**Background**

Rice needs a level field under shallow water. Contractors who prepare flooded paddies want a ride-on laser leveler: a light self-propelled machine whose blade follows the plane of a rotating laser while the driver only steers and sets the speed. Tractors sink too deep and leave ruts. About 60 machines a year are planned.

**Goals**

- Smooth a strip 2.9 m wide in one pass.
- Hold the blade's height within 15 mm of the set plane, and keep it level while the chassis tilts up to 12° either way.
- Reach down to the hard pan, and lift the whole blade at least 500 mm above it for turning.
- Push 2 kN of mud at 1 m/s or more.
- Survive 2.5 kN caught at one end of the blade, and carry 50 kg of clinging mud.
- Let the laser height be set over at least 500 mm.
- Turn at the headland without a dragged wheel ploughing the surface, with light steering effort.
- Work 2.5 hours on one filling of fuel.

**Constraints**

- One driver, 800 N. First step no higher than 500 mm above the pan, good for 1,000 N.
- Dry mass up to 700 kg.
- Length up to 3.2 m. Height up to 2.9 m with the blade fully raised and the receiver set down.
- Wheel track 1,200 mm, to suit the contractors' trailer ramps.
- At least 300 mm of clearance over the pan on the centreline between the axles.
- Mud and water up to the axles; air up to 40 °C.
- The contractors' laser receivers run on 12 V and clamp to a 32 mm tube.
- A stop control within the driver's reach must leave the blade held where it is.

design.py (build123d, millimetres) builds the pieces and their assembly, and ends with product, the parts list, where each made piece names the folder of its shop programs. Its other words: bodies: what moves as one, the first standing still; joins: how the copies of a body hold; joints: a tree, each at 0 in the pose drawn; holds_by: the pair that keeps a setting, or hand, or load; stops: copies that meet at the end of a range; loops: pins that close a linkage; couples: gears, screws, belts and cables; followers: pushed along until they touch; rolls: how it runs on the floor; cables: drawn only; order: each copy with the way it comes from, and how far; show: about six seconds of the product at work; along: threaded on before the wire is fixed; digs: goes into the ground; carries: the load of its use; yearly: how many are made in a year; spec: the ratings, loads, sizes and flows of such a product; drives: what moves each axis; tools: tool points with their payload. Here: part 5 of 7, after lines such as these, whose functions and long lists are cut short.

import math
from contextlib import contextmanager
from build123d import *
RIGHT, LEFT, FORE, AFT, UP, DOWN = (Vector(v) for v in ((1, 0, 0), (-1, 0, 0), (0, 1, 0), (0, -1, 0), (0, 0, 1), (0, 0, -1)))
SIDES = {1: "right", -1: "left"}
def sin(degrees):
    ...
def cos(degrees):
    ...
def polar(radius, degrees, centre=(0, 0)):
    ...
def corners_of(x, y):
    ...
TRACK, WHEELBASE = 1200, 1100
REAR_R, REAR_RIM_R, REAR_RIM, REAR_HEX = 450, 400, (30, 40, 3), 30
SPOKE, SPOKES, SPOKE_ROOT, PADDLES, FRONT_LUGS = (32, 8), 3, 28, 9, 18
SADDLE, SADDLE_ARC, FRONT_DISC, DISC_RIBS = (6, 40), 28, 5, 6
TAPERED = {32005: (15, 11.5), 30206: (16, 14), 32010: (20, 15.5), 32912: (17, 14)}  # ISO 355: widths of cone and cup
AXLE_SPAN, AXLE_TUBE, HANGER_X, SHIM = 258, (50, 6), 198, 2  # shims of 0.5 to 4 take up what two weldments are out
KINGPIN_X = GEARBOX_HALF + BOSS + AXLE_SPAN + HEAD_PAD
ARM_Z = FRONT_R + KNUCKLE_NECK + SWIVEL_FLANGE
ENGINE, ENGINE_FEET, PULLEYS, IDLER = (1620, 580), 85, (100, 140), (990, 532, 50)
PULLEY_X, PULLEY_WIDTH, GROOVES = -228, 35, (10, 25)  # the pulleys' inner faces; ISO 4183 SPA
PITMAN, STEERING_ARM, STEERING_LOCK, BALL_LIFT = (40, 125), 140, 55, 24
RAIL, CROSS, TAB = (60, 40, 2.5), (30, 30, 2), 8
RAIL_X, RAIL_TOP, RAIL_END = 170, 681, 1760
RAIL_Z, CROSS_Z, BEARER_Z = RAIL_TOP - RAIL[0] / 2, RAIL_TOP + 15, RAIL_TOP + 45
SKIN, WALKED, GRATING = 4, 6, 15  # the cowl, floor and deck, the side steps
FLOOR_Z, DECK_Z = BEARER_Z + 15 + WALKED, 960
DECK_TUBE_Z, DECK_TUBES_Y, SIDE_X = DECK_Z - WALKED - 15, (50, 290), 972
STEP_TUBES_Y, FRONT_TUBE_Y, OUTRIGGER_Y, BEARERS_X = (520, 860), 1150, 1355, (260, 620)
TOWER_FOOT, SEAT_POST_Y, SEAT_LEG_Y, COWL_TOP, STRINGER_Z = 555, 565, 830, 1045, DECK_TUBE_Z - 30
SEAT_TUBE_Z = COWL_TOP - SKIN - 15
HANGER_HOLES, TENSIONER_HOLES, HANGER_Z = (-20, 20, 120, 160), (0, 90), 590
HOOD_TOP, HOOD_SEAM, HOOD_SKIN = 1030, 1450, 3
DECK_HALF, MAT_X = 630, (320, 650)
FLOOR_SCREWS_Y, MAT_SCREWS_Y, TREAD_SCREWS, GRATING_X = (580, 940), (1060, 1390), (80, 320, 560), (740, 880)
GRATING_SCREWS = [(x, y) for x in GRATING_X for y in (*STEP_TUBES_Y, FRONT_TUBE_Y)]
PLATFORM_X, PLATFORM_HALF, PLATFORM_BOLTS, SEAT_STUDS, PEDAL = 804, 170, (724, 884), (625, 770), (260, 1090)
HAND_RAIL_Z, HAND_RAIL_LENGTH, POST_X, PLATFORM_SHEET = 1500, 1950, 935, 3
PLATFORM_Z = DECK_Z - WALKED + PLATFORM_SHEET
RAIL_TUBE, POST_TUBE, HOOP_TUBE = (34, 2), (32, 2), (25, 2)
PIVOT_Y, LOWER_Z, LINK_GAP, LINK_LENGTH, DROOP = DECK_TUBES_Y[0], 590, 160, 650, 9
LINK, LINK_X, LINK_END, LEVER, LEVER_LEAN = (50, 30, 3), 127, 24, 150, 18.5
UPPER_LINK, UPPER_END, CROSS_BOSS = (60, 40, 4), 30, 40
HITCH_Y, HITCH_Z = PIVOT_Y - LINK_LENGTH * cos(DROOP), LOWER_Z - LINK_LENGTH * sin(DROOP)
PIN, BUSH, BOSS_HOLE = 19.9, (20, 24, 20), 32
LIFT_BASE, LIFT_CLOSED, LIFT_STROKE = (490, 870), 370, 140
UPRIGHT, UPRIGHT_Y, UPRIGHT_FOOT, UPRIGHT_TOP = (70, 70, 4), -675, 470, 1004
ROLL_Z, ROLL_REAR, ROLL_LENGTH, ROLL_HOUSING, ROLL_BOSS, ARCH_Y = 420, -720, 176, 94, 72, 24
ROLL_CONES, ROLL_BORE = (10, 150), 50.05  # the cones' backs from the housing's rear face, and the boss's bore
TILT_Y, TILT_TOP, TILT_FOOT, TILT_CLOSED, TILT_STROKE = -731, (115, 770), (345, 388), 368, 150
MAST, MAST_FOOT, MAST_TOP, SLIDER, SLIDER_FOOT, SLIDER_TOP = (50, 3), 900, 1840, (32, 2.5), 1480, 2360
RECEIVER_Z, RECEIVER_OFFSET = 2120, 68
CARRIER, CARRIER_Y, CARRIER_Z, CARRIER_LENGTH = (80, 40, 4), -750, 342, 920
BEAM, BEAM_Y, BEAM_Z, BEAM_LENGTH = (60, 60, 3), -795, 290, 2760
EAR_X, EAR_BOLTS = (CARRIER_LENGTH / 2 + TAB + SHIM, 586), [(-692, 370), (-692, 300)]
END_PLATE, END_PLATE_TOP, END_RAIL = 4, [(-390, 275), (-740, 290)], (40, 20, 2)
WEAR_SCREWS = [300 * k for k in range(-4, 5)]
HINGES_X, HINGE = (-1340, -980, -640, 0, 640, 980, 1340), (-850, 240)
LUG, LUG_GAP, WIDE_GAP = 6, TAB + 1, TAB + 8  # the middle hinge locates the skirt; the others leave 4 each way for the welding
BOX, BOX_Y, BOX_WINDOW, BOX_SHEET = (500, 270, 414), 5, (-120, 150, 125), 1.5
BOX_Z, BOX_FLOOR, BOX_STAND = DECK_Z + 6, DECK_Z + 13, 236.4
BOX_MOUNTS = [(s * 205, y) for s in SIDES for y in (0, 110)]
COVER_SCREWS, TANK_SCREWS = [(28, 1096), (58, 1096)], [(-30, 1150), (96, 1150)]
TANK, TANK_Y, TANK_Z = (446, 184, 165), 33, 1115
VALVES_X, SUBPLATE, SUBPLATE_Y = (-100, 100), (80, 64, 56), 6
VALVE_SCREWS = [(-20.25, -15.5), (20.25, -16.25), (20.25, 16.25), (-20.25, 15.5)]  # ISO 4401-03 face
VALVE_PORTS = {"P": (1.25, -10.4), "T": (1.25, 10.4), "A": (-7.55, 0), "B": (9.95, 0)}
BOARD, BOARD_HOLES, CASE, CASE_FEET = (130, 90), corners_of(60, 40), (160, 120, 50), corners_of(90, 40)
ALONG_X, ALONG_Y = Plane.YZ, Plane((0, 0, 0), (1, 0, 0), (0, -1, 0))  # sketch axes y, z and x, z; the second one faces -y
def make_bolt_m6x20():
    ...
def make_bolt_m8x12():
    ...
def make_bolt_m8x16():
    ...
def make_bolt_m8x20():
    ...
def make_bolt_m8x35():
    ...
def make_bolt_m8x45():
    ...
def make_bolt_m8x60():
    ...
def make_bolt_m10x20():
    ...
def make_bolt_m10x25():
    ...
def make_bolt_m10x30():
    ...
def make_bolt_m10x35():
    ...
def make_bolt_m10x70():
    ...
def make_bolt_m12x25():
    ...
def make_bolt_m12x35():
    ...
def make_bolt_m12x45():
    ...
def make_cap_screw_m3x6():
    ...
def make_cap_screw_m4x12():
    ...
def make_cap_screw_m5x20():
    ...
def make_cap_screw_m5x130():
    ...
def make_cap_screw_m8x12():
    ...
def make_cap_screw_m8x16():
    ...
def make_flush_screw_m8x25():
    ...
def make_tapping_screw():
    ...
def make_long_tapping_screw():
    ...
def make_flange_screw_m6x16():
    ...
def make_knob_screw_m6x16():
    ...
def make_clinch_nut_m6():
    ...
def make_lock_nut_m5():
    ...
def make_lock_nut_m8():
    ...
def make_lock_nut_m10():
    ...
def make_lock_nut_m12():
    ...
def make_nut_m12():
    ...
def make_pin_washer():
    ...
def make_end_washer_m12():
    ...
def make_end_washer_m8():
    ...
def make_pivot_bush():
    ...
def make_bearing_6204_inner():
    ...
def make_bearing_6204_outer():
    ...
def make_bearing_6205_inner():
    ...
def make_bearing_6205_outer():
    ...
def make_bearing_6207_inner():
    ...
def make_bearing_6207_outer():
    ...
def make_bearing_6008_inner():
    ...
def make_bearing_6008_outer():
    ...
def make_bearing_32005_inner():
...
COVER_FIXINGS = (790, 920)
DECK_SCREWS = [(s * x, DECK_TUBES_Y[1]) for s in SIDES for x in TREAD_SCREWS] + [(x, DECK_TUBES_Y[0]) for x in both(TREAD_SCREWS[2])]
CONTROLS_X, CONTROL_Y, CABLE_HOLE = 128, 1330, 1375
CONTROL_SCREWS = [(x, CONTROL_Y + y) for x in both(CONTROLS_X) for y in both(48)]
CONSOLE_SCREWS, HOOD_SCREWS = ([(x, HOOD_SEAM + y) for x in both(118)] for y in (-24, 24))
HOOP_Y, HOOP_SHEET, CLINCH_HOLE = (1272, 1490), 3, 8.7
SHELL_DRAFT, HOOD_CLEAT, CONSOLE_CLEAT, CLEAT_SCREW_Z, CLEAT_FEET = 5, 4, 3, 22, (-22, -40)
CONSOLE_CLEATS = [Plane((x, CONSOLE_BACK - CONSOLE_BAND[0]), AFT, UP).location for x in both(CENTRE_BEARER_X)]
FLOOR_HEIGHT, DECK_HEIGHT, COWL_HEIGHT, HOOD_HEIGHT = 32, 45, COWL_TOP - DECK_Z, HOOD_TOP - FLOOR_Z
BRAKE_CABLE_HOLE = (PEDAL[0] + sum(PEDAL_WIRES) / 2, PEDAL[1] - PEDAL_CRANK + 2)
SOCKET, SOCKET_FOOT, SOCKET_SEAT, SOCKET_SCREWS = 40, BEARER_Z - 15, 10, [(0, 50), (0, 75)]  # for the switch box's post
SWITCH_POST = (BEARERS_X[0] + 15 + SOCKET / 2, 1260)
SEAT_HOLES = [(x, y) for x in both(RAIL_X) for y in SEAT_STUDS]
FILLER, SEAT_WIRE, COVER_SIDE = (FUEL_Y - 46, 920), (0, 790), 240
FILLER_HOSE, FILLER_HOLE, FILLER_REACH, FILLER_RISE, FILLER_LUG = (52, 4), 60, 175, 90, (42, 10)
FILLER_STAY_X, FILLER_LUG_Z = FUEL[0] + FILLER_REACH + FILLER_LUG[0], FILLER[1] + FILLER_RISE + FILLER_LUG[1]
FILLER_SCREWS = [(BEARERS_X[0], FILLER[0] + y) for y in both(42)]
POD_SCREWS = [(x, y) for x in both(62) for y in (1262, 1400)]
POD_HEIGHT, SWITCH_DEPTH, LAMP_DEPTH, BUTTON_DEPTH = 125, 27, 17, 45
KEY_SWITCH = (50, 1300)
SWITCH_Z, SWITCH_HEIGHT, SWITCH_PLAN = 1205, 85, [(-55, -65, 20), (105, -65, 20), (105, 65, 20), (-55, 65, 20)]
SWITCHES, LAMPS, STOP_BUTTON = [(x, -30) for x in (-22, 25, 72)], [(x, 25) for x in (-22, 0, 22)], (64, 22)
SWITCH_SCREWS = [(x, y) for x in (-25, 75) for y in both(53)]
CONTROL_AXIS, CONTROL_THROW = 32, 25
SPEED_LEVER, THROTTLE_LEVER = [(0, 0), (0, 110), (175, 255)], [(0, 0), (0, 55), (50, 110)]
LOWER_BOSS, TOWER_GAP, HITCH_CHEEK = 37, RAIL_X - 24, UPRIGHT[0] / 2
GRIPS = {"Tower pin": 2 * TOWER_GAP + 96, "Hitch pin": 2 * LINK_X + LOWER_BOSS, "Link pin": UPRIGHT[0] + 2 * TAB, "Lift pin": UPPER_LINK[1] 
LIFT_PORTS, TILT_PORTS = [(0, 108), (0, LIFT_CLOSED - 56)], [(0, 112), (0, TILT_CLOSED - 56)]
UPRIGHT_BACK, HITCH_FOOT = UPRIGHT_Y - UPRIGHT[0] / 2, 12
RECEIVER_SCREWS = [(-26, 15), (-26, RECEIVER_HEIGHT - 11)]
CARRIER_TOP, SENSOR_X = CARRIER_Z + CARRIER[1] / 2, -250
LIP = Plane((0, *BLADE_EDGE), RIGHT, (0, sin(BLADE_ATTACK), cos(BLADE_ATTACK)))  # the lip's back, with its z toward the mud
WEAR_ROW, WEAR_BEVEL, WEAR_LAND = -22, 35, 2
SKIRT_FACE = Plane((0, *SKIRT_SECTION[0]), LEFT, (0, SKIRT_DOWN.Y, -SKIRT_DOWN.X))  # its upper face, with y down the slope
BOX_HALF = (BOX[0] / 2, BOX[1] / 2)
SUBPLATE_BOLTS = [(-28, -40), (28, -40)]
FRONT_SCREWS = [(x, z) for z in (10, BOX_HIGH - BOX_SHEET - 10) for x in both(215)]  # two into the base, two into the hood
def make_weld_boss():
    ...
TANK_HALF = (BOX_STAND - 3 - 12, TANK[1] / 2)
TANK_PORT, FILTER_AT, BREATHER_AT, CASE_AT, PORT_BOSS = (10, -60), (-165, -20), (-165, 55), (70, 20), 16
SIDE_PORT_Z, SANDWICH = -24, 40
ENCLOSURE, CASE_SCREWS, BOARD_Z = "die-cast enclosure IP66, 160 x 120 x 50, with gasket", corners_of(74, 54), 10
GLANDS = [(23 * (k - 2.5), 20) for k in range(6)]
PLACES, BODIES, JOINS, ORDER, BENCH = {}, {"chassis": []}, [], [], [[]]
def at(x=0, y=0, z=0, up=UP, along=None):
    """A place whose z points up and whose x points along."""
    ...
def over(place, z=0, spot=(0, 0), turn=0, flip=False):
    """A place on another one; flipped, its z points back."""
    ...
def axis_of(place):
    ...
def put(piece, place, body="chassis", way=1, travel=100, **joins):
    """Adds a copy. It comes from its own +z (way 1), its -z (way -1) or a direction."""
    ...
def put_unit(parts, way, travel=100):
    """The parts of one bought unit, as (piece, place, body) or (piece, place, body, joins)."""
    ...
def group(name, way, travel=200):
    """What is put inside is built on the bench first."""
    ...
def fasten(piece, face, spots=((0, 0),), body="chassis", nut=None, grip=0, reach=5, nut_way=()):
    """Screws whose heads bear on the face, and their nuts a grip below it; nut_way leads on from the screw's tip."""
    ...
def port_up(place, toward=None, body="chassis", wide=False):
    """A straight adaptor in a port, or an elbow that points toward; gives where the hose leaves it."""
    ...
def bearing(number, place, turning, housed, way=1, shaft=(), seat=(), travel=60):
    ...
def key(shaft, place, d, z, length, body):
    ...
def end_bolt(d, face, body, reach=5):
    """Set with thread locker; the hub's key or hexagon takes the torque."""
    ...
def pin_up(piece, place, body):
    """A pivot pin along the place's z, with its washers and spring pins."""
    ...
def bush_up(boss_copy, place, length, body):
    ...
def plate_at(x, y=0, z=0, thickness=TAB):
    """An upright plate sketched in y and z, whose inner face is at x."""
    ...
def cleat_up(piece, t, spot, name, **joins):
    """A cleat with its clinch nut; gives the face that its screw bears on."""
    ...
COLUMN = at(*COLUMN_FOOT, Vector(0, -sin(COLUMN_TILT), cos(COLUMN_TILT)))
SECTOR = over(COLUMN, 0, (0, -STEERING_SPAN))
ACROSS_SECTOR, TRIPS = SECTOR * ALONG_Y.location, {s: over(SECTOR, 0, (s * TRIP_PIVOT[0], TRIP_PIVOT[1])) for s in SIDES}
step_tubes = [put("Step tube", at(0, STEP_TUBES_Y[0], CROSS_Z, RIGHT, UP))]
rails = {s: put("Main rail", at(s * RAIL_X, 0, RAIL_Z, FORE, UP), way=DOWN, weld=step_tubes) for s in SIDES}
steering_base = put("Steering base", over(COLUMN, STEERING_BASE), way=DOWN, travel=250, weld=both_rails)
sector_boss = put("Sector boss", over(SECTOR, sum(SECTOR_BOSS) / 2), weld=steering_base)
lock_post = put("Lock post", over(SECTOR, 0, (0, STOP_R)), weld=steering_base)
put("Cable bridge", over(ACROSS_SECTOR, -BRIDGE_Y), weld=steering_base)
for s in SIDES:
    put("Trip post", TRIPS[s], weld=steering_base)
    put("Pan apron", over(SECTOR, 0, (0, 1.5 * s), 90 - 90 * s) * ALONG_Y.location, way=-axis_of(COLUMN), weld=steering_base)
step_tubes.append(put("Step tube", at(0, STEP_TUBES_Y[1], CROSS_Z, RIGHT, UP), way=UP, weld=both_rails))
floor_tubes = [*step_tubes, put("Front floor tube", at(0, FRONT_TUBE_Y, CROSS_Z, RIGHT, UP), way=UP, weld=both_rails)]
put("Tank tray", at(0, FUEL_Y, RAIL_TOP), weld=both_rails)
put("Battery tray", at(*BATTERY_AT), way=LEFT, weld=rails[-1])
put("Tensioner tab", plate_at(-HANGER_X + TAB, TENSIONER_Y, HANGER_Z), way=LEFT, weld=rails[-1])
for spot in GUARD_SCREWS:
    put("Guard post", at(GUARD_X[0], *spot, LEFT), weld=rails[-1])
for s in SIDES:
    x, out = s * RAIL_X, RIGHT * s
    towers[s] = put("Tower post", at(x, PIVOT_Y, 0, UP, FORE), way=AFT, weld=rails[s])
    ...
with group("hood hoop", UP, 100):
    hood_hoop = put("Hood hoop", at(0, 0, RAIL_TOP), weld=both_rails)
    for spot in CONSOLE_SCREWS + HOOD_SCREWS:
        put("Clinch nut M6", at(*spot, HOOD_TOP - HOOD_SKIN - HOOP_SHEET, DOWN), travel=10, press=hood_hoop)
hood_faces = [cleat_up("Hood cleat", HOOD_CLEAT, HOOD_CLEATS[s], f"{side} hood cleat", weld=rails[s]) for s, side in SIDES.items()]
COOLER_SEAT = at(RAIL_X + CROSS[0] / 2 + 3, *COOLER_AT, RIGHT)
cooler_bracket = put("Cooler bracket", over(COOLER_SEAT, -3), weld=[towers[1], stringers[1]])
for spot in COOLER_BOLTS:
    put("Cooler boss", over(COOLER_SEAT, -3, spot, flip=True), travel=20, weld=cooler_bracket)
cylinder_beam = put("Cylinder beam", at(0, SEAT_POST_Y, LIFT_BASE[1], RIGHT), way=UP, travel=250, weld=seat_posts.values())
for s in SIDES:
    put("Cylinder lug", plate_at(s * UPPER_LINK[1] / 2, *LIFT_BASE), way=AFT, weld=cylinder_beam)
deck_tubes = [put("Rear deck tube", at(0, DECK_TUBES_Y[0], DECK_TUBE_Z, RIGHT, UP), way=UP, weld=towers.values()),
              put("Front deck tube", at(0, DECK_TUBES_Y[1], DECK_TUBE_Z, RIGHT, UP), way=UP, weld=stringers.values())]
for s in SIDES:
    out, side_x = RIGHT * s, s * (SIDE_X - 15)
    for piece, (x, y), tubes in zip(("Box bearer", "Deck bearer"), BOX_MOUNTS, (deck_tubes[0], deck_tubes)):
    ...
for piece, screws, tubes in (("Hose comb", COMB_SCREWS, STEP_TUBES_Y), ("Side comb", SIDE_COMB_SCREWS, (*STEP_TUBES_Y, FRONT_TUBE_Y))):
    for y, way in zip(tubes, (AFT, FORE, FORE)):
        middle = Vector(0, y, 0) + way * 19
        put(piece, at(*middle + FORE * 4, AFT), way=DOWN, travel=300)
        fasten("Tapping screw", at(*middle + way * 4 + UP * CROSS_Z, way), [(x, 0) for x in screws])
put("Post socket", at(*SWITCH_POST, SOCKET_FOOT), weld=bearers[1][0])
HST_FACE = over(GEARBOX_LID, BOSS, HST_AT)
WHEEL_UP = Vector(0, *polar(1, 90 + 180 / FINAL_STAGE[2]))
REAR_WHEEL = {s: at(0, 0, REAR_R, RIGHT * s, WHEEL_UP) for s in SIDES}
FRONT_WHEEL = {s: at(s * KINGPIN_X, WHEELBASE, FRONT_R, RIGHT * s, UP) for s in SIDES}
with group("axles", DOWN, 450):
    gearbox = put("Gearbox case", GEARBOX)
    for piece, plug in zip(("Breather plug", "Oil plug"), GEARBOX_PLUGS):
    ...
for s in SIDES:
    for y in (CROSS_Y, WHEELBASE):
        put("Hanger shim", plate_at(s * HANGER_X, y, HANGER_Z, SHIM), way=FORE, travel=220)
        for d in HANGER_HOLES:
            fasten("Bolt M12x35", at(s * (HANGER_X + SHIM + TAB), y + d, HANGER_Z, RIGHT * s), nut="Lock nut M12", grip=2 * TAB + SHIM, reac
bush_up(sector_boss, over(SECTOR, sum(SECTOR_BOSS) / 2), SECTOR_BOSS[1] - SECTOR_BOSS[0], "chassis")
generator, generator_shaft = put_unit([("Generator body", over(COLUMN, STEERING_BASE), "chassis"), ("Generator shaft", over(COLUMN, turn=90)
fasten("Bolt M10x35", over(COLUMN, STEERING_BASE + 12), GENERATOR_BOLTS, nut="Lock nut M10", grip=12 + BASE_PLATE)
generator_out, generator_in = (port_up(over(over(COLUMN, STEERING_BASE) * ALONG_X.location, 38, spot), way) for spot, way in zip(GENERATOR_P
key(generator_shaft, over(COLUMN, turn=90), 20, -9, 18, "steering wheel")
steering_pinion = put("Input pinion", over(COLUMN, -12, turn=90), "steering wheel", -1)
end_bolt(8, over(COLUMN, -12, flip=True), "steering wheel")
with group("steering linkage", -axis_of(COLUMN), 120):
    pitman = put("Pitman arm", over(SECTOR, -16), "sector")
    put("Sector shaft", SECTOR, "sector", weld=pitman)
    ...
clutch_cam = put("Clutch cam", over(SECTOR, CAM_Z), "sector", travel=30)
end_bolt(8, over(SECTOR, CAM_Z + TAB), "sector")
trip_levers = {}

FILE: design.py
for s, side in SIDES.items():
    with group(f"{side} trip", axis_of(COLUMN), 40):
        trip_levers[s] = put("Trip lever", TRIPS[s] * at(0, 0, CAM_Z + TAB * (s < 0), UP * s, RIGHT * s), f"{side} trip")
        put("Cable anchor", over(SECTOR, CAM_Z + TAB, (s * TRIP_TIP, TRIP_PIVOT[1])), f"{side} trip", travel=30, press=trip_levers[s])
    end_bolt(8, over(TRIPS[s], CAM_Z + TAB + 0.4), "chassis")
    put("Cable adjuster", over(ACROSS_SECTOR, TAB - BRIDGE_Y, (s * TRIP_TIP, TRIP_CABLE_Z)), travel=20)
with group("steering pan", -axis_of(COLUMN), 150):
    pan = put("Steering pan", SECTOR)
    put("Pan front", over(ACROSS_SECTOR, -PAN_Y[1] - 2), way=-1, travel=20, weld=pan)
for s in SIDES:
    fasten("Bolt M8x12", SECTOR * at(s * (RAIL_INSIDE + 2), 0, 0, RIGHT * s), [(y, s * z) for y, z in PAN_SCREWS])
for s, side in SIDES.items():
    fasten("Bolt M10x70", at(s * KINGPIN_X, WHEELBASE + STEERING_ARM, ARM_Z - 2 * BALL_LIFT, DOWN), body=f"{side} knuckle", nut="Lock nut M10", grip=2 * BALL_LIFT + 10)

# Engine and belt
CRANK = at(0, *ENGINE, LEFT)
with group("engine", FORE, 350):
    engine, muffler, crankshaft = put_unit([("Engine", at(0, *ENGINE), "chassis"), ("Muffler", at(0, *ENGINE), "chassis"), ("Crankshaft", CRANK, "crankshaft")], UP)
    pump = at(0, *ENGINE) * PUMP_PAD.location
    with group("pump", axis_of(pump), 100):
        put_unit([("Gear pump", pump, "chassis"), ("Pump shaft", pump, "crankshaft")], UP)
        steering_feed, lift_feed, roll_feed = (port_up(over(pump * PUMP_SIDE.location, 0, spot)) for spot in PUMP_PORTS)
        pump_in = port_up(over(pump, PUMP_LENGTH), AFT, wide=True)
    fasten("Bolt M8x20", over(pump, 8), PUMP_BOLTS)
for x, y in corners_of(RAIL_X, ENGINE_FEET):
    put("Engine mount", at(x, ENGINE[0] + y, RAIL_TOP), way=RIGHT * math.copysign(1, x), travel=60)
fasten("Bolt M10x20", at(0, ENGINE[0], ENGINE[1] + FOOT_Z + ENGINE_FOOT), corners_of(RAIL_X, ENGINE_FEET))
fasten("Bolt M10x70", at(0, ENGINE[0], RAIL_TOP - RAIL[0], DOWN), corners_of(RAIL_X, ENGINE_FEET))
key(crankshaft, CRANK, 25, 4 - PULLEY_X, 25, "crankshaft")
engine_pulley = put("Engine pulley", over(CRANK, -PULLEY_X), "crankshaft", travel=40)
end_bolt(8, over(CRANK, PULLEY_WIDTH - PULLEY_X), "crankshaft")
key(hst_pump, over(HST_FACE, 0, HST_PUMP), 20, HST_SHOULDER + 4, 25, "HST pump")
hst_pulley = put("HST pulley", at(PULLEY_X, *HST_PULLEY, LEFT), "HST pump", travel=40)
end_bolt(8, at(PULLEY_X - PULLEY_WIDTH, *HST_PULLEY, LEFT), "HST pump")
tensioner = at(-HANGER_X, TENSIONER_Y, HANGER_Z, LEFT)
_, idler = put_unit([("Tensioner arm", tensioner, "chassis"), ("Tensioner roller", at(ROLLER_X, *IDLER[:2], LEFT), "idler")], LEFT, 60)
for d in TENSIONER_HOLES:
    fasten("Bolt M12x35", over(tensioner, TAB), [(d, 0)], nut="Lock nut M12", grip=2 * TAB, reach=80, nut_way=[FORE * (55 - d), DOWN * 400])
belts = [put("V-belt", at(PULLEY_X - z, 0, 0, RIGHT), way="wound") for z in GROOVES]  # endless belts, laid on from the side with the idler pulled back
for piece, end_y, way in (("Belt guard", GUARD_Y[1] + 2, FORE), ("Pulley guard", GUARD_Y[0], AFT)):
    with group(piece.lower(), [LEFT * 69, FORE * 700] if way == FORE else [LEFT * 69, AFT * 100, DOWN * 400]):
        guard = put(piece, at())
        put("Guard end", at(0, end_y, 0, AFT), way=way, travel=20, weld=guard)
fasten("Bolt M8x12", at(GUARD_X[0] - 2, 0, 0, LEFT), [(y, -z) for y, z in GUARD_SCREWS])

# Wheels
tyres = {}
for s, side in SIDES.items():
    body, place = f"{side} rear wheel", over(REAR_WHEEL[s], TRACK / 2)
    with group(body, RIGHT * s, 120):
        hub = put("Rear hub", place, body)
        spokes = [put("Spoke", place * ALONG_X.rotated((0, 0, 360 * k / SPOKES)).location, body, weld=hub) for k in range(SPOKES)]
        put("Spoke gusset", over(place, SPOKE[0] / 2), body, weld=[hub, *spokes])
        saddles = [put("Spoke saddle", over(place, turn=360 * k / SPOKES), body, weld=spoke) for k, spoke in enumerate(spokes)]
        hoop_copy = put("Rear rim", place, body, weld=saddles)
        tyres[body] = put("Rear tyre", at(s * TRACK / 2, 0, REAR_R, RIGHT, WHEEL_UP), body, overmould=hoop_copy)
    end_bolt(12, over(place, REAR_HUB / 2), body)
    body, place = f"{side} front wheel", over(FRONT_WHEEL[s], FRONT_OFFSET)
    with group(body, RIGHT * s, 120):
        hub = put("Front hub", place, body)
        web = put("Front disc", over(place, -FRONT_DISC / 2), body, weld=hub)
        disc_ribs = [put("Disc rib", over(over(place, FRONT_DISC / 2, turn=360 * (k + 0.5) / DISC_RIBS) * ALONG_Y.location, -FRONT_DISC / 2), body, RIGHT * s, weld=[hub, web]) for k in range(DISC_RIBS)]
        hoop_copy = put("Front rim", place, body, weld=[web, *disc_ribs])
        tyres[body] = put("Front tyre", place, body, overmould=hoop_copy)
    end_bolt(12, over(place, FRONT_HUB[1]), body, 80)

# Lift linkage
LINK_WAY, LINK_UP = Vector(0, -cos(DROOP), -sin(DROOP)), Vector(0, -sin(DROOP), cos(DROOP))
LEVER_TIP = Vector(0, *polar(LEVER, 90 + LEVER_LEAN, (PIVOT_Y, LOWER_Z + LINK_GAP)))
LIFT_WAY = (LEVER_TIP - Vector(0, *LIFT_BASE)).normalized()
lift_place = at(0, *LIFT_BASE, LIFT_WAY, LEFT)
with group("lift cylinder", AFT, 650):
    lift_barrel, lift_rod = put_unit([("Lift barrel", lift_place, "lift barrel"), ("Lift rod", at(*LEVER_TIP, LIFT_WAY), "lift rod")], UP)
    lift_ends = [port_up(over(lift_place * ALONG_X.location, 42, spot), LIFT_WAY, "lift barrel") for spot in LIFT_PORTS]
pin_up("Lift pin", at(0, *LIFT_BASE, RIGHT, UP), "chassis")
with group("upper link", AFT, 150):
    tube = put("Upper link", at(0, PIVOT_Y, LOWER_Z + LINK_GAP, LINK_WAY, LINK_UP), "upper link")
    rocker, top = at(0, PIVOT_Y, LOWER_Z + LINK_GAP, RIGHT), at(0, HITCH_Y, HITCH_Z + LINK_GAP, RIGHT)
    rocker_tube = put("Rocker tube", rocker, "upper link", travel=200, weld=tube)
    for s in SIDES:
        put("Lift lever", at(s * (UPPER_LINK[1] + TAB) / 2 + TAB / 2, PIVOT_Y, LOWER_Z + LINK_GAP, LEFT, LINK_WAY), "upper link", RIGHT * s, 150, weld=[tube, rocker_tube])
    bush_up(put("Top boss", top, "upper link", weld=tube), top, UPRIGHT[0] - 1, "upper link")
    bush_up(rocker_tube, rocker, 2 * TOWER_GAP - 1, "upper link")
pin_up("Tower pin", rocker, "chassis")
pin_up("Lift pin", at(*LEVER_TIP, RIGHT, AFT), "upper link")
for s, side in SIDES.items():
    body = f"{side} lower link"
    with group(body, AFT, 100):
        tube = put("Link", at(s * LINK_X, PIVOT_Y, LOWER_Z, LINK_WAY, LINK_UP), body)
        ends = [at(s * LINK_X, y, z, RIGHT * s) for y, z in ((PIVOT_Y, LOWER_Z), (HITCH_Y, HITCH_Z))]
        for end, boss_copy in [(end, put("Link boss", end, body, weld=tube)) for end in ends]:
            put("Pivot bush", over(end, -BUSH[2] / 2), body, travel=40, press=boss_copy)
    pin_up("Link pin", at(s * (TOWER_GAP + 48 - GRIPS["Link pin"] / 2), PIVOT_Y, LOWER_Z, RIGHT * s, UP), "chassis")
ROLL = at(0, ROLL_REAR, ROLL_Z, FORE)
with group("hitch", AFT, 100):
    upright = put("Upright", at(0, UPRIGHT_Y), "hitch")
    cheeks = [put("Roll cheek", at(0, UPRIGHT_BACK, ROLL_Z, AFT), "hitch", AFT, weld=upright),
              put("Front cheek", at(0, UPRIGHT_BACK + UPRIGHT[0] + TAB, ROLL_Z, AFT), "hitch", FORE, weld=upright)]
    roll_housing = put("Roll housing", ROLL, "hitch", -1, 200, weld=cheeks)
    plates = [put("Hitch plate", plate_at(s * HITCH_CHEEK, HITCH_Y, HITCH_Z), "hitch", RIGHT * s, weld=[upright, cheeks[1]]) for s in SIDES]
    put("Hitch tube", at(0, HITCH_Y, HITCH_Z, RIGHT), "hitch", travel=200, weld=plates)
    ear = put("Tilt ear", at(0, UPRIGHT_BACK, 0, AFT), "hitch", weld=upright)
    block = put("Ear block", at(20, UPRIGHT_BACK - TAB, 800, AFT, UP), "hitch", weld=ear)
    put("Tilt strap", at(0, UPRIGHT_BACK - TAB - 26, 0, AFT), "hitch", weld=block)
    foot = put("Mast foot", at(0, UPRIGHT_Y, UPRIGHT_TOP), "hitch", weld=upright)
    put("Mast", at(0, UPRIGHT_Y), "hitch", travel=150, weld=foot)
    roll_rings = [bearing(32010, over(ROLL, ROLL_CONES[0]), "blade", "hitch", -1, seat=roll_housing)[0]]
    put("Roll seal", over(ROLL, 8, flip=True), "hitch", travel=20, press=roll_housing)
    put("Roll spacer", over(ROLL, ROLL_CONES[0] + TAPERED[32010][0]), "blade", travel=160)
    roll_rings.append(bearing(32010, over(ROLL, ROLL_CONES[1], flip=True), "blade", "hitch", -1, seat=roll_housing)[0])
pin_up("Hitch pin", at(0, HITCH_Y, HITCH_Z, RIGHT, UP), "hitch")
pin_up("Link pin", at(0, HITCH_Y, HITCH_Z + LINK_GAP, RIGHT, UP), "hitch")

# Carrier, blade and skirt
with group("carrier", AFT, 180):
    carrier = put("Carrier", at(0, CARRIER_Y, CARRIER_Z, RIGHT), "blade")
    arches = [put("Roll arch", at(0, CARRIER_Y + s * ARCH_Y + TAB / 2, ROLL_Z, AFT), "blade", UP, weld=carrier) for s in SIDES]
    put("Roll boss", ROLL, "blade", -1, weld=arches)
    for s in SIDES:
        put("Rod lug", at(TILT_FOOT[0], TILT_Y + s * 17 + TAB / 2, TILT_FOOT[1], AFT), "blade", UP, weld=carrier)
        put("Carrier end", plate_at(s * CARRIER_LENGTH / 2), "blade", RIGHT * s, weld=carrier)
    put("Roll shaft", ROLL, "blade", -1, 230, press=roll_rings)
put("Roll washer", over(ROLL, ROLL_CONES[1]), "blade", travel=40)
fasten("Bolt M12x25", over(ROLL, ROLL_CONES[1] + 6), body="blade", reach=40)
put("Roll cap", over(ROLL, ROLL_LENGTH - 10), "hitch", travel=20, press=roll_housing)
with group("blade", DOWN, 200):
    beam = put("Beam", at(0, BEAM_Y, BEAM_Z, RIGHT), "blade")
    plate = put("Blade plate", at(), "blade", FORE, weld=beam)  # stitch welds, from the centre outward
    ribs = [put("Blade rib", at(x - TAB / 2, 0, 0, RIGHT), "blade", AFT + DOWN, weld=[beam, plate]) for x in HINGES_X]
    for s in SIDES:
        ears = [put("Blade ear", plate_at(s * x), "blade", UP + FORE, weld=[beam, plate]) for x in EAR_X]
        put("Ear stay", at(0, -738, 350, RIGHT * s), "blade", UP, weld=ears)
        end_plate = put("End plate", plate_at(s * BEAM_LENGTH / 2, thickness=END_PLATE), "blade", RIGHT * s, weld=[beam, plate])
        nose, root = (Vector(s * (BEAM_LENGTH / 2 + END_PLATE + END_RAIL[0] / 2), y, z - END_RAIL[1] / 2) for y, z in END_PLATE_TOP)
        put("End rail", at(*nose, (root - nose).normalized()), "blade", RIGHT * s, weld=end_plate)
    put("Wear strip", over(LIP.location, 3), "blade")
    fasten("Flush screw M8x25", over(LIP.location, 3 + TAB), [(x, WEAR_ROW) for x in WEAR_SCREWS], "blade", "Lock nut M8", 3 + TAB)
for s in SIDES:
    put("Ear shim", plate_at(s * (EAR_X[0] - SHIM), thickness=SHIM), "blade", FORE, 60)
    fasten("Bolt M12x35", at(s * CARRIER_LENGTH / 2, 0, 0, LEFT * s), [(y, -s * z) for y, z in EAR_BOLTS], "blade", "Lock nut M12", 2 * TAB + SHIM, 40)
lug_gaps = {x: WIDE_GAP if x else LUG_GAP for x in HINGES_X}
for x in HINGES_X:
    put("Wide sleeve" if x else "Hinge sleeve", at(x, *HINGE, RIGHT), "skirt", travel=20)
with group("skirt", axis_of(SKIRT_FACE.location), 100):
    skirt = put("Skirt", at(), "skirt")
    skirt_lugs = [put("Skirt lug", at(x + (s * (gap + LUG) - LUG) / 2, 0, 0, RIGHT), "skirt", UP, weld=skirt) for x, gap in lug_gaps.items() for s in SIDES]
for x, gap in lug_gaps.items():
    fasten("Bolt M12x45" if x else "Bolt M12x35", at(x - gap / 2 - LUG, *HINGE, LEFT), body="skirt", nut="Lock nut M12", grip=gap + 2 * LUG)
TILT_PINS = [Vector(x, TILT_Y, z) for x, z in (TILT_TOP, TILT_FOOT)]
TILT_WAY = (TILT_PINS[1] - TILT_PINS[0]).normalized()
tilt_place = at(*TILT_PINS[0], TILT_WAY, FORE)
with group("tilt cylinder", RIGHT + UP, 120):
    tilt_barrel, tilt_rod = put_unit([("Tilt barrel", tilt_place, "tilt barrel"), ("Tilt rod", at(*TILT_PINS[1], TILT_WAY, FORE), "tilt rod")], UP)
    tilt_ends = [port_up(over(tilt_place * ALONG_Y.location, 29, spot), way, "tilt barrel") for spot, way in zip(TILT_PORTS, (FORE, -TILT_WAY))]
for point, body in zip(TILT_PINS, ("hitch", "blade")):
    pin_up("Tilt pin", at(*point, AFT, RIGHT), body)
put("Roll sensor", at(SENSOR_X, CARRIER_Y, CARRIER_TOP), "blade")
fasten("Cap screw M4x12", at(SENSOR_X, CARRIER_Y, CARRIER_TOP + 5), [(x, 0) for x in both(40)], "blade")

# Mast and receiver
MAST_AXIS = at(0, UPRIGHT_Y)
with group("slider", UP, 400):
    slider = put("Mast slider", MAST_AXIS, "slider")
    guide = put("Slider guide", over(MAST_AXIS, SLIDER_FOOT), "slider", -1)
    put("Guide pin", at(0, UPRIGHT_Y, SLIDER_FOOT + 15, RIGHT), "slider", travel=50, press=slider)
collar = put("Mast collar", over(MAST_AXIS, MAST_TOP), "hitch", travel=600)
put("Set screw", at(MAST[0] / 2 + 10, UPRIGHT_Y, MAST_TOP - 12, RIGHT), "hitch", travel=25)
clamp_screw = put("Clamp screw", at(SLIDER[0] / 2 + 25, UPRIGHT_Y, MAST_TOP + 14, RIGHT), "hitch", travel=30)
receiver = over(MAST_AXIS, RECEIVER_Z)
receiver_frame = put_unit([("Receiver frame", receiver, "slider", {"clamp": slider}), ("Receiver body", receiver, "slider"), ("Receiver window", receiver, "slider")], UP, 280)[0]
fasten("Cap screw M5x20", over(receiver * ALONG_X.location, 10), RECEIVER_SCREWS, "slider")
put("Mast cap", over(MAST_AXIS, SLIDER_TOP), "slider", travel=30, press=slider)

# Battery, floor, deck and seat
put("Floor", at(0, 0, FLOOR_Z - FLOOR_HEIGHT), travel=400)
put("Floor grommet", at(*BRAKE_CABLE_HOLE, FLOOR_Z), travel=20)
FUEL_SEAT, BATTERY_SEAT = at(0, FUEL_Y, RAIL_TOP + 2), over(at(*BATTERY_AT), 2)
strapped = {}
for piece, band_piece, place, load in (("Fuel tank", "Tank strap", FUEL_SEAT, FUEL), ("Battery", "Battery strap", BATTERY_SEAT, BATTERY)):
    way = [UP * 400] if load == FUEL else [UP * 45, AFT * 140, LEFT * 60, UP * 20, AFT * 400]
    strapped[piece] = put(piece, place, way=way)
    put(band_piece, place * ALONG_Y.location, way=way)
    fasten("Tapping screw", over(place, 2), [(x, 0) for x in both(load[0] + STRAP_FOOT)])
put("Deck", at(0, 0, DECK_Z - DECK_HEIGHT))
for s in SIDES:
    put("Floor mat", at(0, 0, FLOOR_Z + 1.5 - 1.5 * s, UP * s, RIGHT * s), way=UP)
    fasten("Tapping screw", at(0, 0, FLOOR_Z + 3), [(s * BEARERS_X[1], y) for y in MAT_SCREWS_Y])
    fasten("Cap screw M5x20", at(0, 0, FLOOR_Z + 3), [(s * (MAT_X[0] + 30), y) for y in MAT_SCREWS_Y], nut="Lock nut M5", grip=3 + WALKED)
    put("Step grating", at(0, 0, CROSS_Z + 15 + GRATING * (s < 0), UP * s, RIGHT * s), way=[UP * 270, RIGHT * 400 * s])
    fasten("Long tapping screw", at(0, 0, CROSS_Z + 15 + GRATING), [(s * x, y) for x, y in GRATING_SCREWS])
    put("Deck tread", at(0, 0, DECK_Z + 1.5 - 1.5 * s, UP * s, RIGHT * s), way=UP)
    fasten("Tapping screw", at(0, 0, DECK_Z + 3), [(s * x, DECK_TUBES_Y[1]) for x in TREAD_SCREWS])
fasten("Tapping screw", at(0, 0, DECK_Z), DECK_SCREWS[-2:])
put("Seat cowl", at(0, 0, DECK_Z))
seat = put("Seat", at(0, 0, COWL_TOP))
for x, y in SEAT_HOLES:
    put("Lock nut M8", at(x, y, SEAT_TUBE_Z - 15, DOWN), travel=80)
put("Tank cover", at(), way=[FORE * 423, UP * 350])
fasten("Tapping screw", at(0, SEAT_LEG_Y + 16, 0, FORE), [(x, -z) for x in both(RAIL_X) for z in COVER_FIXINGS])
put("Filler grommet", at(COVER_SIDE + 1, *FILLER, RIGHT), travel=20)
filler_neck = put("Filler neck", at(FUEL[0], *FILLER, AFT), way=RIGHT, travel=130, clamp=strapped["Fuel tank"])
put("Filler mouth", at(FUEL[0] + FILLER_REACH, FILLER[0], FILLER[1] + FILLER_RISE), travel=30, clamp=filler_neck)
put("Filler stay", at(), way=RIGHT, travel=110)
fasten("Tapping screw", at(0, 0, FLOOR_Z + 3), FILLER_SCREWS)
fasten("Bolt M8x12", at(FILLER_STAY_X + 3, FILLER[0], FILLER_LUG_Z, RIGHT))
fasten("Tapping screw", at(0, 0, FLOOR_Z), [(x, y) for x in both(*BEARERS_X) for y in FLOOR_SCREWS_Y])
PEDAL_AXIS = at(*PEDAL, FLOOR_Z + CONTROL_AXIS)
pedal_pair = put_unit([("Pedal housing", at(*PEDAL, FLOOR_Z), "chassis"), ("Pedal", PEDAL_AXIS, "pedal")], UP)
fasten("Tapping screw", at(*PEDAL, FLOOR_Z + 6), [(0, y) for y in both(48)])

# Column, console and hood
spindle_place = over(COLUMN, turn=90)
with group("column shaft", axis_of(COLUMN), 60):
    column_shaft = put("Column shaft", spindle_place, "steering wheel")
    key(column_shaft, spindle_place, 20, COLUMN_KEYS[0], 18, "steering wheel")
    put("Spring pin", over(spindle_place, COLUMN_PIN) * ALONG_X.location, "steering wheel", travel=40, press=column_shaft)
with group("column", axis_of(COLUMN), 760):
    column = put("Column tube", COLUMN)
    put("Column flange", over(COLUMN, COLUMN_BASE), way=-1, weld=column)
    put("Column bush", over(COLUMN, COLUMN_TOP), press=column)
fasten("Cap screw M8x16", over(COLUMN, COLUMN_BASE + 5), COLUMN_BOLTS)
control_pairs, POD_TOP = {}, HOOD_TOP + POD_HEIGHT
console_faces = []
for side, spot in zip(SIDES.values(), CONSOLE_CLEATS):
    console_faces.append(cleat_up("Console cleat", CONSOLE_CLEAT, spot, f"{side} console cleat"))
    fasten("Tapping screw", at(0, 0, FLOOR_Z + CONSOLE_CLEAT) * spot, [(x, 0) for x in CLEAT_FEET])
with group("console", axis_of(COLUMN), 700):
    put("Console", at(0, 0, FLOOR_Z))
    put("Console grommet", at(0, CABLE_HOLE, HOOD_TOP), travel=20)
    with group("dash pod", UP, 40):
        put("Dash pod", at(0, 0, HOOD_TOP))
        put("Key switch", at(*KEY_SWITCH, POD_TOP), travel=60)
        put("Panel nut M22", at(*KEY_SWITCH, POD_TOP - 3, DOWN), travel=POD_HEIGHT)
    fasten("Tapping screw", at(0, 0, HOOD_TOP - HOOD_SKIN, DOWN), [(x, -y) for x, y in POD_SCREWS])
for face in console_faces + [at(*spot, HOOD_TOP) for spot in CONSOLE_SCREWS]:
    fasten("Flange screw M6x16", face)
for s, name in ((-1, "speed lever"), (1, "throttle lever")):
    place = at(s * CONTROLS_X, CONTROL_Y, HOOD_TOP)
    control_pairs[name] = put_unit([("Control housing", place, "chassis"), ("Control hub", over(place, CONTROL_AXIS), name)], UP, 40)
fasten("Cap screw M5x20", at(0, 0, HOOD_TOP + 6), CONTROL_SCREWS, nut="Lock nut M5", grip=6 + HOOD_SKIN + HOOP_SHEET)
put("Hood", at(0, 0, FLOOR_Z), travel=320)
for face in hood_faces + [at(*spot, HOOD_TOP) for spot in HOOD_SCREWS]:
    fasten("Knob screw M6x16", face)
put("Column boot", over(COLUMN, COLUMN_TOP - 183), travel=260, press=column)
key(column_shaft, spindle_place, 20, COLUMN_KEYS[1], 18, "steering wheel")
put("Steering wheel", over(spindle_place, COLUMN_TOP + 5), "steering wheel", travel=60)
fasten("Bolt M8x16", over(spindle_place, COLUMN_TOP + 40), body="steering wheel")
for s, piece, line, grip, lean in ((-1, "Speed lever", SPEED_LEVER, "Speed grip", 232), (1, "Throttle lever", THROTTLE_LEVER, "Ball knob", 320)):
    toward = Vector(polar(1, lean))
    place = at(s * CONTROLS_X, CONTROL_Y, HOOD_TOP + CONTROL_AXIS + 38, toward.cross(UP), toward)
    with group(piece.lower(), UP, 25):
        put(piece, place, piece.lower())
        put("Nut M12", at(s * CONTROLS_X, CONTROL_Y, HOOD_TOP + CONTROL_AXIS + 56), piece.lower(), -1, 35)
    put(grip, place * at(*line[2], 0, (Vector(line[2]) - Vector(line[1])).normalized(), UP), piece.lower(), travel=30)
SWITCH_BOX, SWITCH_FACE = (at(*SWITCH_POST, SWITCH_Z + z) for z in (0, SWITCH_HEIGHT))
with group("switch post", UP, 100):
    post = put("Switch post", at(*SWITCH_POST))
    put("Switch plate", over(SWITCH_BOX, -3), weld=post)
    with group("switch box", UP, 40):
        put("Switch box", SWITCH_BOX)
        for piece, spots, neck in (("Toggle switch", SWITCHES, 12), ("Grade lamp", LAMPS, 12), ("Stop button", [STOP_BUTTON], 22)):
            for spot in spots:
                put(piece, over(SWITCH_FACE, 0, spot), travel=60)
                put(f"Panel nut M{neck}", over(SWITCH_FACE, -3, spot, flip=True), travel=SWITCH_HEIGHT)
    fasten("Tapping screw", over(SWITCH_BOX, -3, flip=True), SWITCH_SCREWS)
for spot in SOCKET_SCREWS:
    put("Set screw", over(at(*SWITCH_POST, SOCKET_FOOT) * ALONG_X.location, HOOP_TUBE[0] / 2 + 10, spot), travel=25)

# Valve box
BOX_AT, BOX_FRONT, TANK_AT = at(0, BOX_Y, BOX_FLOOR), at(0, BOX_Y + BOX_HALF[1], BOX_FLOOR, AFT), at(0, TANK_Y, TANK_Z)
SUBPLATES = [at(x, SUBPLATE_Y, BOX_FLOOR + SUBPLATE[1] / 2, FORE, LEFT) for x in VALVES_X]
for spot in BOX_MOUNTS:
    put("Box pad", at(*spot, DECK_Z), travel=20)
with group("box base", UP, 100):
    base = put("Box base", BOX_AT)
    put("Box sill", at(0, BOX_Y + 6 - BOX_HALF[1], BOX_FLOOR, AFT), travel=20, weld=base)
    for s in SIDES:
        for y, z in COVER_SCREWS:
            put("Weld boss", at(s * BOX_STAND, y, z, RIGHT * s), travel=20, weld=base)
    for x, z in FRONT_SCREWS[:2]:
        put("Weld boss", over(BOX_FRONT, BOX_SHEET, (x, z)), way=FORE, travel=20, weld=base)
    valve_ends = []  # P, T, A and B of the lift valve and of the roll valve
    for x, place in zip(VALVES_X, SUBPLATES):
        put("Subplate", place, way=UP, travel=250)
        fasten("Bolt M8x16", at(x, SUBPLATE_Y, BOX_FLOOR - 3, DOWN), [(u, -v) for u, v in SUBPLATE_BOLTS])
        ports = (at(-SUBPLATE[0] / 2, VALVE_PORTS["P"][1], SIDE_PORT_Z, LEFT), at(SUBPLATE[0] / 2, VALVE_PORTS["T"][1], SIDE_PORT_Z, RIGHT),
                 at(*VALVE_PORTS["A"], -SUBPLATE[2], DOWN), at(VALVE_PORTS["B"][0], SUBPLATE[1] / 2, -42, FORE))
        valve_ends.append({name: port_up(place * port, way) for name, port, way in zip("PTAB", ports, (AFT, AFT, None, AFT))})
fasten("Bolt M8x60", at(0, 0, BOX_FLOOR), BOX_MOUNTS, nut="Lock nut M8", grip=BOX_FLOOR - DECK_TUBE_Z + 15)
for place in SUBPLATES:
    for k, piece in enumerate(("Flow regulator", "Check valve", "Solenoid valve")):
        put(piece, over(place, k * SANDWICH), travel=40)
    fasten("Cap screw M5x130", over(place, 2 * SANDWICH + 42), VALVE_SCREWS)
TANK_TOP = TANK[2] - 4
CONTROLLER = over(TANK_AT, TANK_TOP + 12, CASE_AT)
with group("oil tank", UP, 120):
    tank = put("Tank shell", TANK_AT)
    tank_lid = put("Tank lid", TANK_AT, travel=200, weld=tank)
    for s in SIDES:
        for y, z in TANK_SCREWS:
            put("Weld boss", at(s * TANK_HALF[0], y, z, RIGHT * s), travel=20, weld=tank_lid)
    for spot in CASE_FEET:
        put("Weld boss", over(CONTROLLER, -12, spot), travel=20, weld=tank_lid)
    outlet = over(TANK_AT, 0, TANK_PORT, flip=True)
    put("Port boss", outlet, travel=20, weld=tank)
    for spot in (FILTER_AT, BREATHER_AT):
        put("Port boss", over(TANK_AT, TANK_TOP, spot), travel=20, weld=tank_lid)
    tank_out = port_up(over(outlet, PORT_BOSS), AFT, wide=True)
    return_filter = over(TANK_AT, TANK_TOP + PORT_BOSS, FILTER_AT, -90)
    put("Return filter", return_filter, travel=20)
    put("Filler breather", over(TANK_AT, TANK_TOP + PORT_BOSS, BREATHER_AT), travel=20)
for s in SIDES:
    fasten("Bolt M8x12", at(s * BOX_STAND, 0, 0, RIGHT * s), [(y, s * z) for y, z in TANK_SCREWS])
with group("controller", UP, 30):
    put("Controller case", CONTROLLER)
    put("Controller board", over(CONTROLLER, BOARD_Z), travel=60)
    fasten("Cap screw M3x6", over(CONTROLLER, BOARD_Z + 1.6), BOARD_HOLES)
    for spot in GLANDS:
        put("Cable gland", over(CONTROLLER * ALONG_Y.location, CASE[1] / 2, spot), travel=15)
    put("Controller lid", over(CONTROLLER, CASE[2]), travel=20)
    fasten("Cap screw M4x12", over(CONTROLLER, CASE[2] + 4), CASE_SCREWS)
fasten("Bolt M8x12", over(CONTROLLER, 3), CASE_FEET)

# Oil cooler
with group("oil cooler", RIGHT, 60):
    put("Oil cooler", COOLER_SEAT)
    cooler_in, cooler_out = (port_up(over(COOLER_SEAT * ALONG_X.location, COOLER[0] / 2, spot)) for spot in COOLER_PORTS)

fasten("Bolt M8x60", over(COOLER_SEAT, COOLER_GRIP), COOLER_BOLTS, reach=60)

# Hand rail
with group("hand rail", UP, 100):
    rail = put("Cross rail", at(0, DECK_TUBES_Y[0], HAND_RAIL_Z, RIGHT))
    for s in SIDES:
        post = put("Rail post", at(s * POST_X, DECK_TUBES_Y[0]), way=DOWN, weld=rail)
        hoops = [put("Inner hoop", at(0, DECK_TUBES_Y[0], 0, AFT * s, RIGHT * s), way=LEFT * s, weld=post), put("Side hoop", at(s * POST_X, 0, 0, RIGHT), way=FORE, weld=post)]
        platform = put("Platform", at(s * PLATFORM_X, 0, PLATFORM_Z - PLATFORM_SHEET), way=DOWN, weld=[post, *hoops])
        put("Platform cheek", plate_at(s * (PLATFORM_X + PLATFORM_HALF), 0, PLATFORM_Z, PLATFORM_SHEET), way=RIGHT * s, weld=platform)
    for s in SIDES:
        put("Tube cap", at(s * HAND_RAIL_LENGTH / 2, DECK_TUBES_Y[0], HAND_RAIL_Z, RIGHT * s), travel=30, press=rail)
fasten("Bolt M8x45", at(0, 0, PLATFORM_Z), [(x, y) for x in both(*PLATFORM_BOLTS) for y in DECK_TUBES_Y], nut="Lock nut M8", grip=CROSS[0] + PLATFORM_SHEET)

# The box's cover goes on last, under the rail.
with group("box cover", [UP * 95, AFT * 300]):
    box_hood = put("Box hood", BOX_AT)
    put("Box back", at(0, BOX_Y + BOX_SHEET - BOX_HALF[1], BOX_FLOOR, AFT), travel=30, weld=box_hood)
    for spot in FRONT_SCREWS[2:]:
        put("Weld boss", over(BOX_FRONT, BOX_SHEET, spot), way=FORE, travel=20, weld=box_hood)
for s in SIDES:
    fasten("Cap screw M8x12", at(s * BOX_HALF[0], 0, 0, RIGHT * s), [(y, s * z) for y, z in COVER_SCREWS])
put("Box front", BOX_FRONT, way=-1, travel=30)
fasten("Cap screw M8x12", over(BOX_FRONT, flip=True), [(x, -z) for x, z in FRONT_SCREWS])


def copies(piece, solid):
    return [place * solid for place in PLACES[piece]]


if __name__ == "__main__":
    assembly = Compound(children=[
        *copies("Bolt M6x20", make_bolt_m6x20()),  # Bolt M6x20
        *copies("Bolt M8x12", make_bolt_m8x12()),  # Bolt M8x12
        *copies("Bolt M8x16", make_bolt_m8x16()),  # Bolt M8x16
        *copies("Bolt M8x20", make_bolt_m8x20()),  # Bolt M8x20
        *copies("Bolt M8x35", make_bolt_m8x35()),  # Bolt M8x35
        *copies("Bolt M8x45", make_bolt_m8x45()),  # Bolt M8x45
        *copies("Bolt M8x60", make_bolt_m8x60()),  # Bolt M8x60
        *copies("Bolt M10x20", make_bolt_m10x20()),  # Bolt M10x20
        *copies("Bolt M10x25", make_bolt_m10x25()),  # Bolt M10x25
        *copies("Bolt M10x30", make_bolt_m10x30()),  # Bolt M10x30
        *copies("Bolt M10x35", make_bolt_m10x35()),  # Bolt M10x35
        *copies("Bolt M10x70", make_bolt_m10x70()),  # Bolt M10x70
        *copies("Bolt M12x25", make_bolt_m12x25()),  # Bolt M12x25
        *copies("Bolt M12x35", make_bolt_m12x35()),  # Bolt M12x35
        *copies("Bolt M12x45", make_bolt_m12x45()),  # Bolt M12x45
        *copies("Cap screw M3x6", make_cap_screw_m3x6()),  # Cap screw M3x6
        *copies("Cap screw M4x12", make_cap_screw_m4x12()),  # Cap screw M4x12
        *copies("Cap screw M5x20", make_cap_screw_m5x20()),  # Cap screw M5x20
        *copies("Cap screw M5x130", make_cap_screw_m5x130()),  # Cap screw M5x130
        *copies("Cap screw M8x12", make_cap_screw_m8x12()),  # Cap screw M8x12
        *copies("Cap screw M8x16", make_cap_screw_m8x16()),  # Cap screw M8x16
        *copies("Flush screw M8x25", make_flush_screw_m8x25()),  # Flush screw M8x25
        *copies("Tapping screw", make_tapping_screw()),  # Tapping screw
        *copies("Long tapping screw", make_long_tapping_screw()),  # Long tapping screw
        *copies("Flange screw M6x16", make_flange_screw_m6x16()),  # Flange screw M6x16
        *copies("Knob screw M6x16", make_knob_screw_m6x16()),  # Knob screw M6x16
        *copies("Clinch nut M6", make_clinch_nut_m6()),  # Clinch nut M6
        *copies("Lock nut M5", make_lock_nut_m5()),  # Lock nut M5
        *copies("Lock nut M8", make_lock_nut_m8()),  # Lock nut M8
        *copies("Lock nut M10", make_lock_nut_m10()),  # Lock nut M10
        *copies("Lock nut M12", make_lock_nut_m12()),  # Lock nut M12
        *copies("Nut M12", make_nut_m12()),  # Nut M12
        *copies("Pin washer", make_pin_washer()),  # Pin washer
        *copies("End washer M12", make_end_washer_m12()),  # End washer M12
        *copies("End washer M8", make_end_washer_m8()),  # End washer M8
        *copies("Pivot bush", make_pivot_bush()),  # Pivot bush
        *copies("Bearing 6204 inner", make_bearing_6204_inner()),  # Bearing 6204 inner
        *copies("Bearing 6204 outer", make_bearing_6204_outer()),  # Bearing 6204 outer
        *copies("Bearing 6205 inner", make_bearing_6205_inner()),  # Bearing 6205 inner
        *copies("Bearing 6205 outer", make_bearing_6205_outer()),  # Bearing 6205 outer
        *copies("Bearing 6207 inner", make_bearing_6207_inner()),  # Bearing 6207 inner
        *copies("Bearing 6207 outer", make_bearing_6207_outer()),  # Bearing 6207 outer
        *copies("Bearing 6008 inner", make_bearing_6008_inner()),  # Bearing 6008 inner
        *copies("Bearing 6008 outer", make_bearing_6008_outer()),  # Bearing 6008 outer
        *copies("Bearing 32005 inner", make_bearing_32005_inner()),  # Bearing 32005 inner
        *copies("Bearing 32005 outer", make_bearing_32005_outer()),  # Bearing 32005 outer
        *copies("Bearing 30206 inner", make_bearing_30206_inner()),  # Bearing 30206 inner
        *copies("Bearing 30206 outer", make_bearing_30206_outer()),  # Bearing 30206 outer
        *copies("Bearing 32010 inner", make_bearing_32010_inner()),  # Bearing 32010 inner
        *copies("Bearing 32010 outer", make_bearing_32010_outer()),  # Bearing 32010 outer
        *copies("Bearing 32912 inner", make_bearing_32912_inner()),  # Bearing 32912 inner
        *copies("Bearing 32912 outer", make_bearing_32912_outer()),  # Bearing 32912 outer
        *copies("Shaft nut M25", make_shaft_nut_m25()),  # Shaft nut M25
        *copies("Shaft nut M60", make_shaft_nut_m60()),  # Shaft nut M60
        *copies("Mesh shim", make_mesh_shim()),  # Mesh shim
        *copies("Cone shim 25", make_cone_shim_25()),  # Cone shim 25
        *copies("Cone shim 30", make_cone_shim_30()),  # Cone shim 30
        *copies("Float shim 47", make_float_shim_47()),  # Float shim 47
        *copies("Float shim 68", make_float_shim_68()),  # Float shim 68
        *copies("Grease seal", make_grease_seal()),  # Grease seal
        *copies("Grease nipple", make_grease_nipple()),  # Grease nipple
        *copies("Spindle O-ring", make_spindle_o_ring()),  # Spindle O-ring
        *copies("Swivel seal", make_swivel_seal()),  # Swivel seal
        *copies("Head cap", make_head_cap()),  # Head cap
        *copies("Shaft seal", make_shaft_seal()),  # Shaft seal
        *copies("Front mud seal", make_front_mud_seal()),  # Front mud seal
        *copies("Rear mud seal", make_rear_mud_seal()),  # Rear mud seal
        *copies("Key 6x18", make_key_6x18()),  # Key 6x18
        *copies("Key 6x20", make_key_6x20()),  # Key 6x20
        *copies("Key 6x25", make_key_6x25()),  # Key 6x25
        *copies("Key 6x32", make_key_6x32()),  # Key 6x32
        *copies("Key 8x25", make_key_8x25()),  # Key 8x25
        *copies("Key 8x36", make_key_8x36()),  # Key 8x36
        *copies("Dowel", make_dowel()),  # Dowel
        *copies("Spring pin", make_spring_pin()),  # Spring pin
        *copies("Joint pin", make_joint_pin()),  # Joint pin
        *copies("Set screw", make_set_screw()),  # Set screw
        *copies("Oil plug", make_oil_plug()),  # Oil plug
        *copies("Breather plug", make_breather_plug()),  # Breather plug
        *copies("Hose adaptor", make_hose_adaptor()),  # Hose adaptor
        *copies("Hose elbow", make_hose_elbow()),  # Hose elbow
        *copies("Suction elbow", make_suction_elbow()),  # Suction elbow
        *copies("Gearbox case", make_gearbox_case()),  # Gearbox case
        *copies("Gearbox cover", make_gearbox_cover()),  # Gearbox cover
        *copies("Rear case", make_rear_case()),  # Rear case
        *copies("Rear cover", make_rear_cover()),  # Rear cover
        *copies("Final case", make_final_case()),  # Final case
        *copies("Final cover", make_final_cover()),  # Final cover
        *copies("Kingpin head", make_kingpin_head()),  # Kingpin head
        *copies("Knuckle", make_knuckle()),  # Knuckle
        *copies("Knuckle cover", make_knuckle_cover()),  # Knuckle cover
        *copies("Head cover", make_head_cover()),  # Head cover
        *copies("Kingpin", make_kingpin()),  # Kingpin
        *copies("Swivel housing", make_swivel_housing()),  # Swivel housing
        *copies("Take-off cartridge", make_take_off_cartridge()),  # Take-off cartridge
        *copies("Pinion cartridge", make_pinion_cartridge()),  # Pinion cartridge
        *copies("Axle flange", make_axle_flange()),  # Axle flange
        *copies("Head flange", make_head_flange()),  # Head flange
        *copies("Final flange", make_final_flange()),  # Final flange
        *copies("Axle tube", make_axle_tube()),  # Axle tube
        *copies("Axle hanger", make_axle_hanger()),  # Axle hanger
        *copies("Hanger shim", make_hanger_shim()),  # Hanger shim
        *copies("Input pinion", make_input_pinion()),  # Input pinion
        *copies("Input gear", make_input_gear()),  # Input gear
        *copies("Counter pinion", make_counter_pinion()),  # Counter pinion
        *copies("Ring gear", make_ring_gear()),  # Ring gear
        *copies("Final pinion", make_final_pinion()),  # Final pinion
        *copies("Final gear", make_final_gear()),  # Final gear
        *copies("Bevel pinion", make_bevel_pinion()),  # Bevel pinion
        *copies("Bevel wheel", make_bevel_wheel()),  # Bevel wheel
        *copies("Rear pinion shaft", make_rear_pinion_shaft()),  # Rear pinion shaft
        *copies("Rear crown", make_rear_crown()),  # Rear crown
        *copies("Upright pinion shaft", make_upright_pinion_shaft()),  # Upright pinion shaft
        *copies("Front crown", make_front_crown()),  # Front crown
        *copies("Differential case", make_differential_case()),  # Differential case
        *copies("Differential side gear", make_differential_side_gear()),  # Differential side gear
        *copies("Side clutches", make_side_clutches()),  # Side clutches
        *copies("Ramp plate", make_ramp_plate()),  # Ramp plate
        *copies("Ramp ring", make_ramp_ring()),  # Ramp ring
        *copies("Release spindle", make_release_spindle()),  # Release spindle
        *copies("Release lever", make_release_lever()),  # Release lever
        *copies("Sheath post", make_sheath_post()),  # Sheath post
        *copies("Brake housing", make_brake_housing()),  # Brake housing
        *copies("Brake lever", make_brake_lever()),  # Brake lever
        *copies("Brake discs", make_brake_discs()),  # Brake discs
        *copies("HST housing", make_hst_housing()),  # HST housing
        *copies("HST motor shaft", make_hst_motor_shaft()),  # HST motor shaft
        *copies("HST pump shaft", make_hst_pump_shaft()),  # HST pump shaft
        *copies("Oil cooler", make_oil_cooler()),  # Oil cooler
        *copies("Cooler bracket", make_cooler_bracket()),  # Cooler bracket
        *copies("Cooler boss", make_weld_boss()),  # Cooler boss
        *copies("Countershaft", make_countershaft()),  # Countershaft
        *copies("Take-off shaft", make_take_off_shaft()),  # Take-off shaft
        *copies("Half shaft", make_half_shaft()),  # Half shaft
        *copies("Side shaft", make_side_shaft()),  # Side shaft
        *copies("Rear wheel shaft", make_rear_wheel_shaft()),  # Rear wheel shaft
        *copies("Stub axle", make_stub_axle()),  # Stub axle
        *copies("Thrust spacer", make_thrust_spacer()),  # Thrust spacer
        *copies("Pinion spacer", make_pinion_spacer()),  # Pinion spacer
        *copies("Pinion collar", make_pinion_collar()),  # Pinion collar
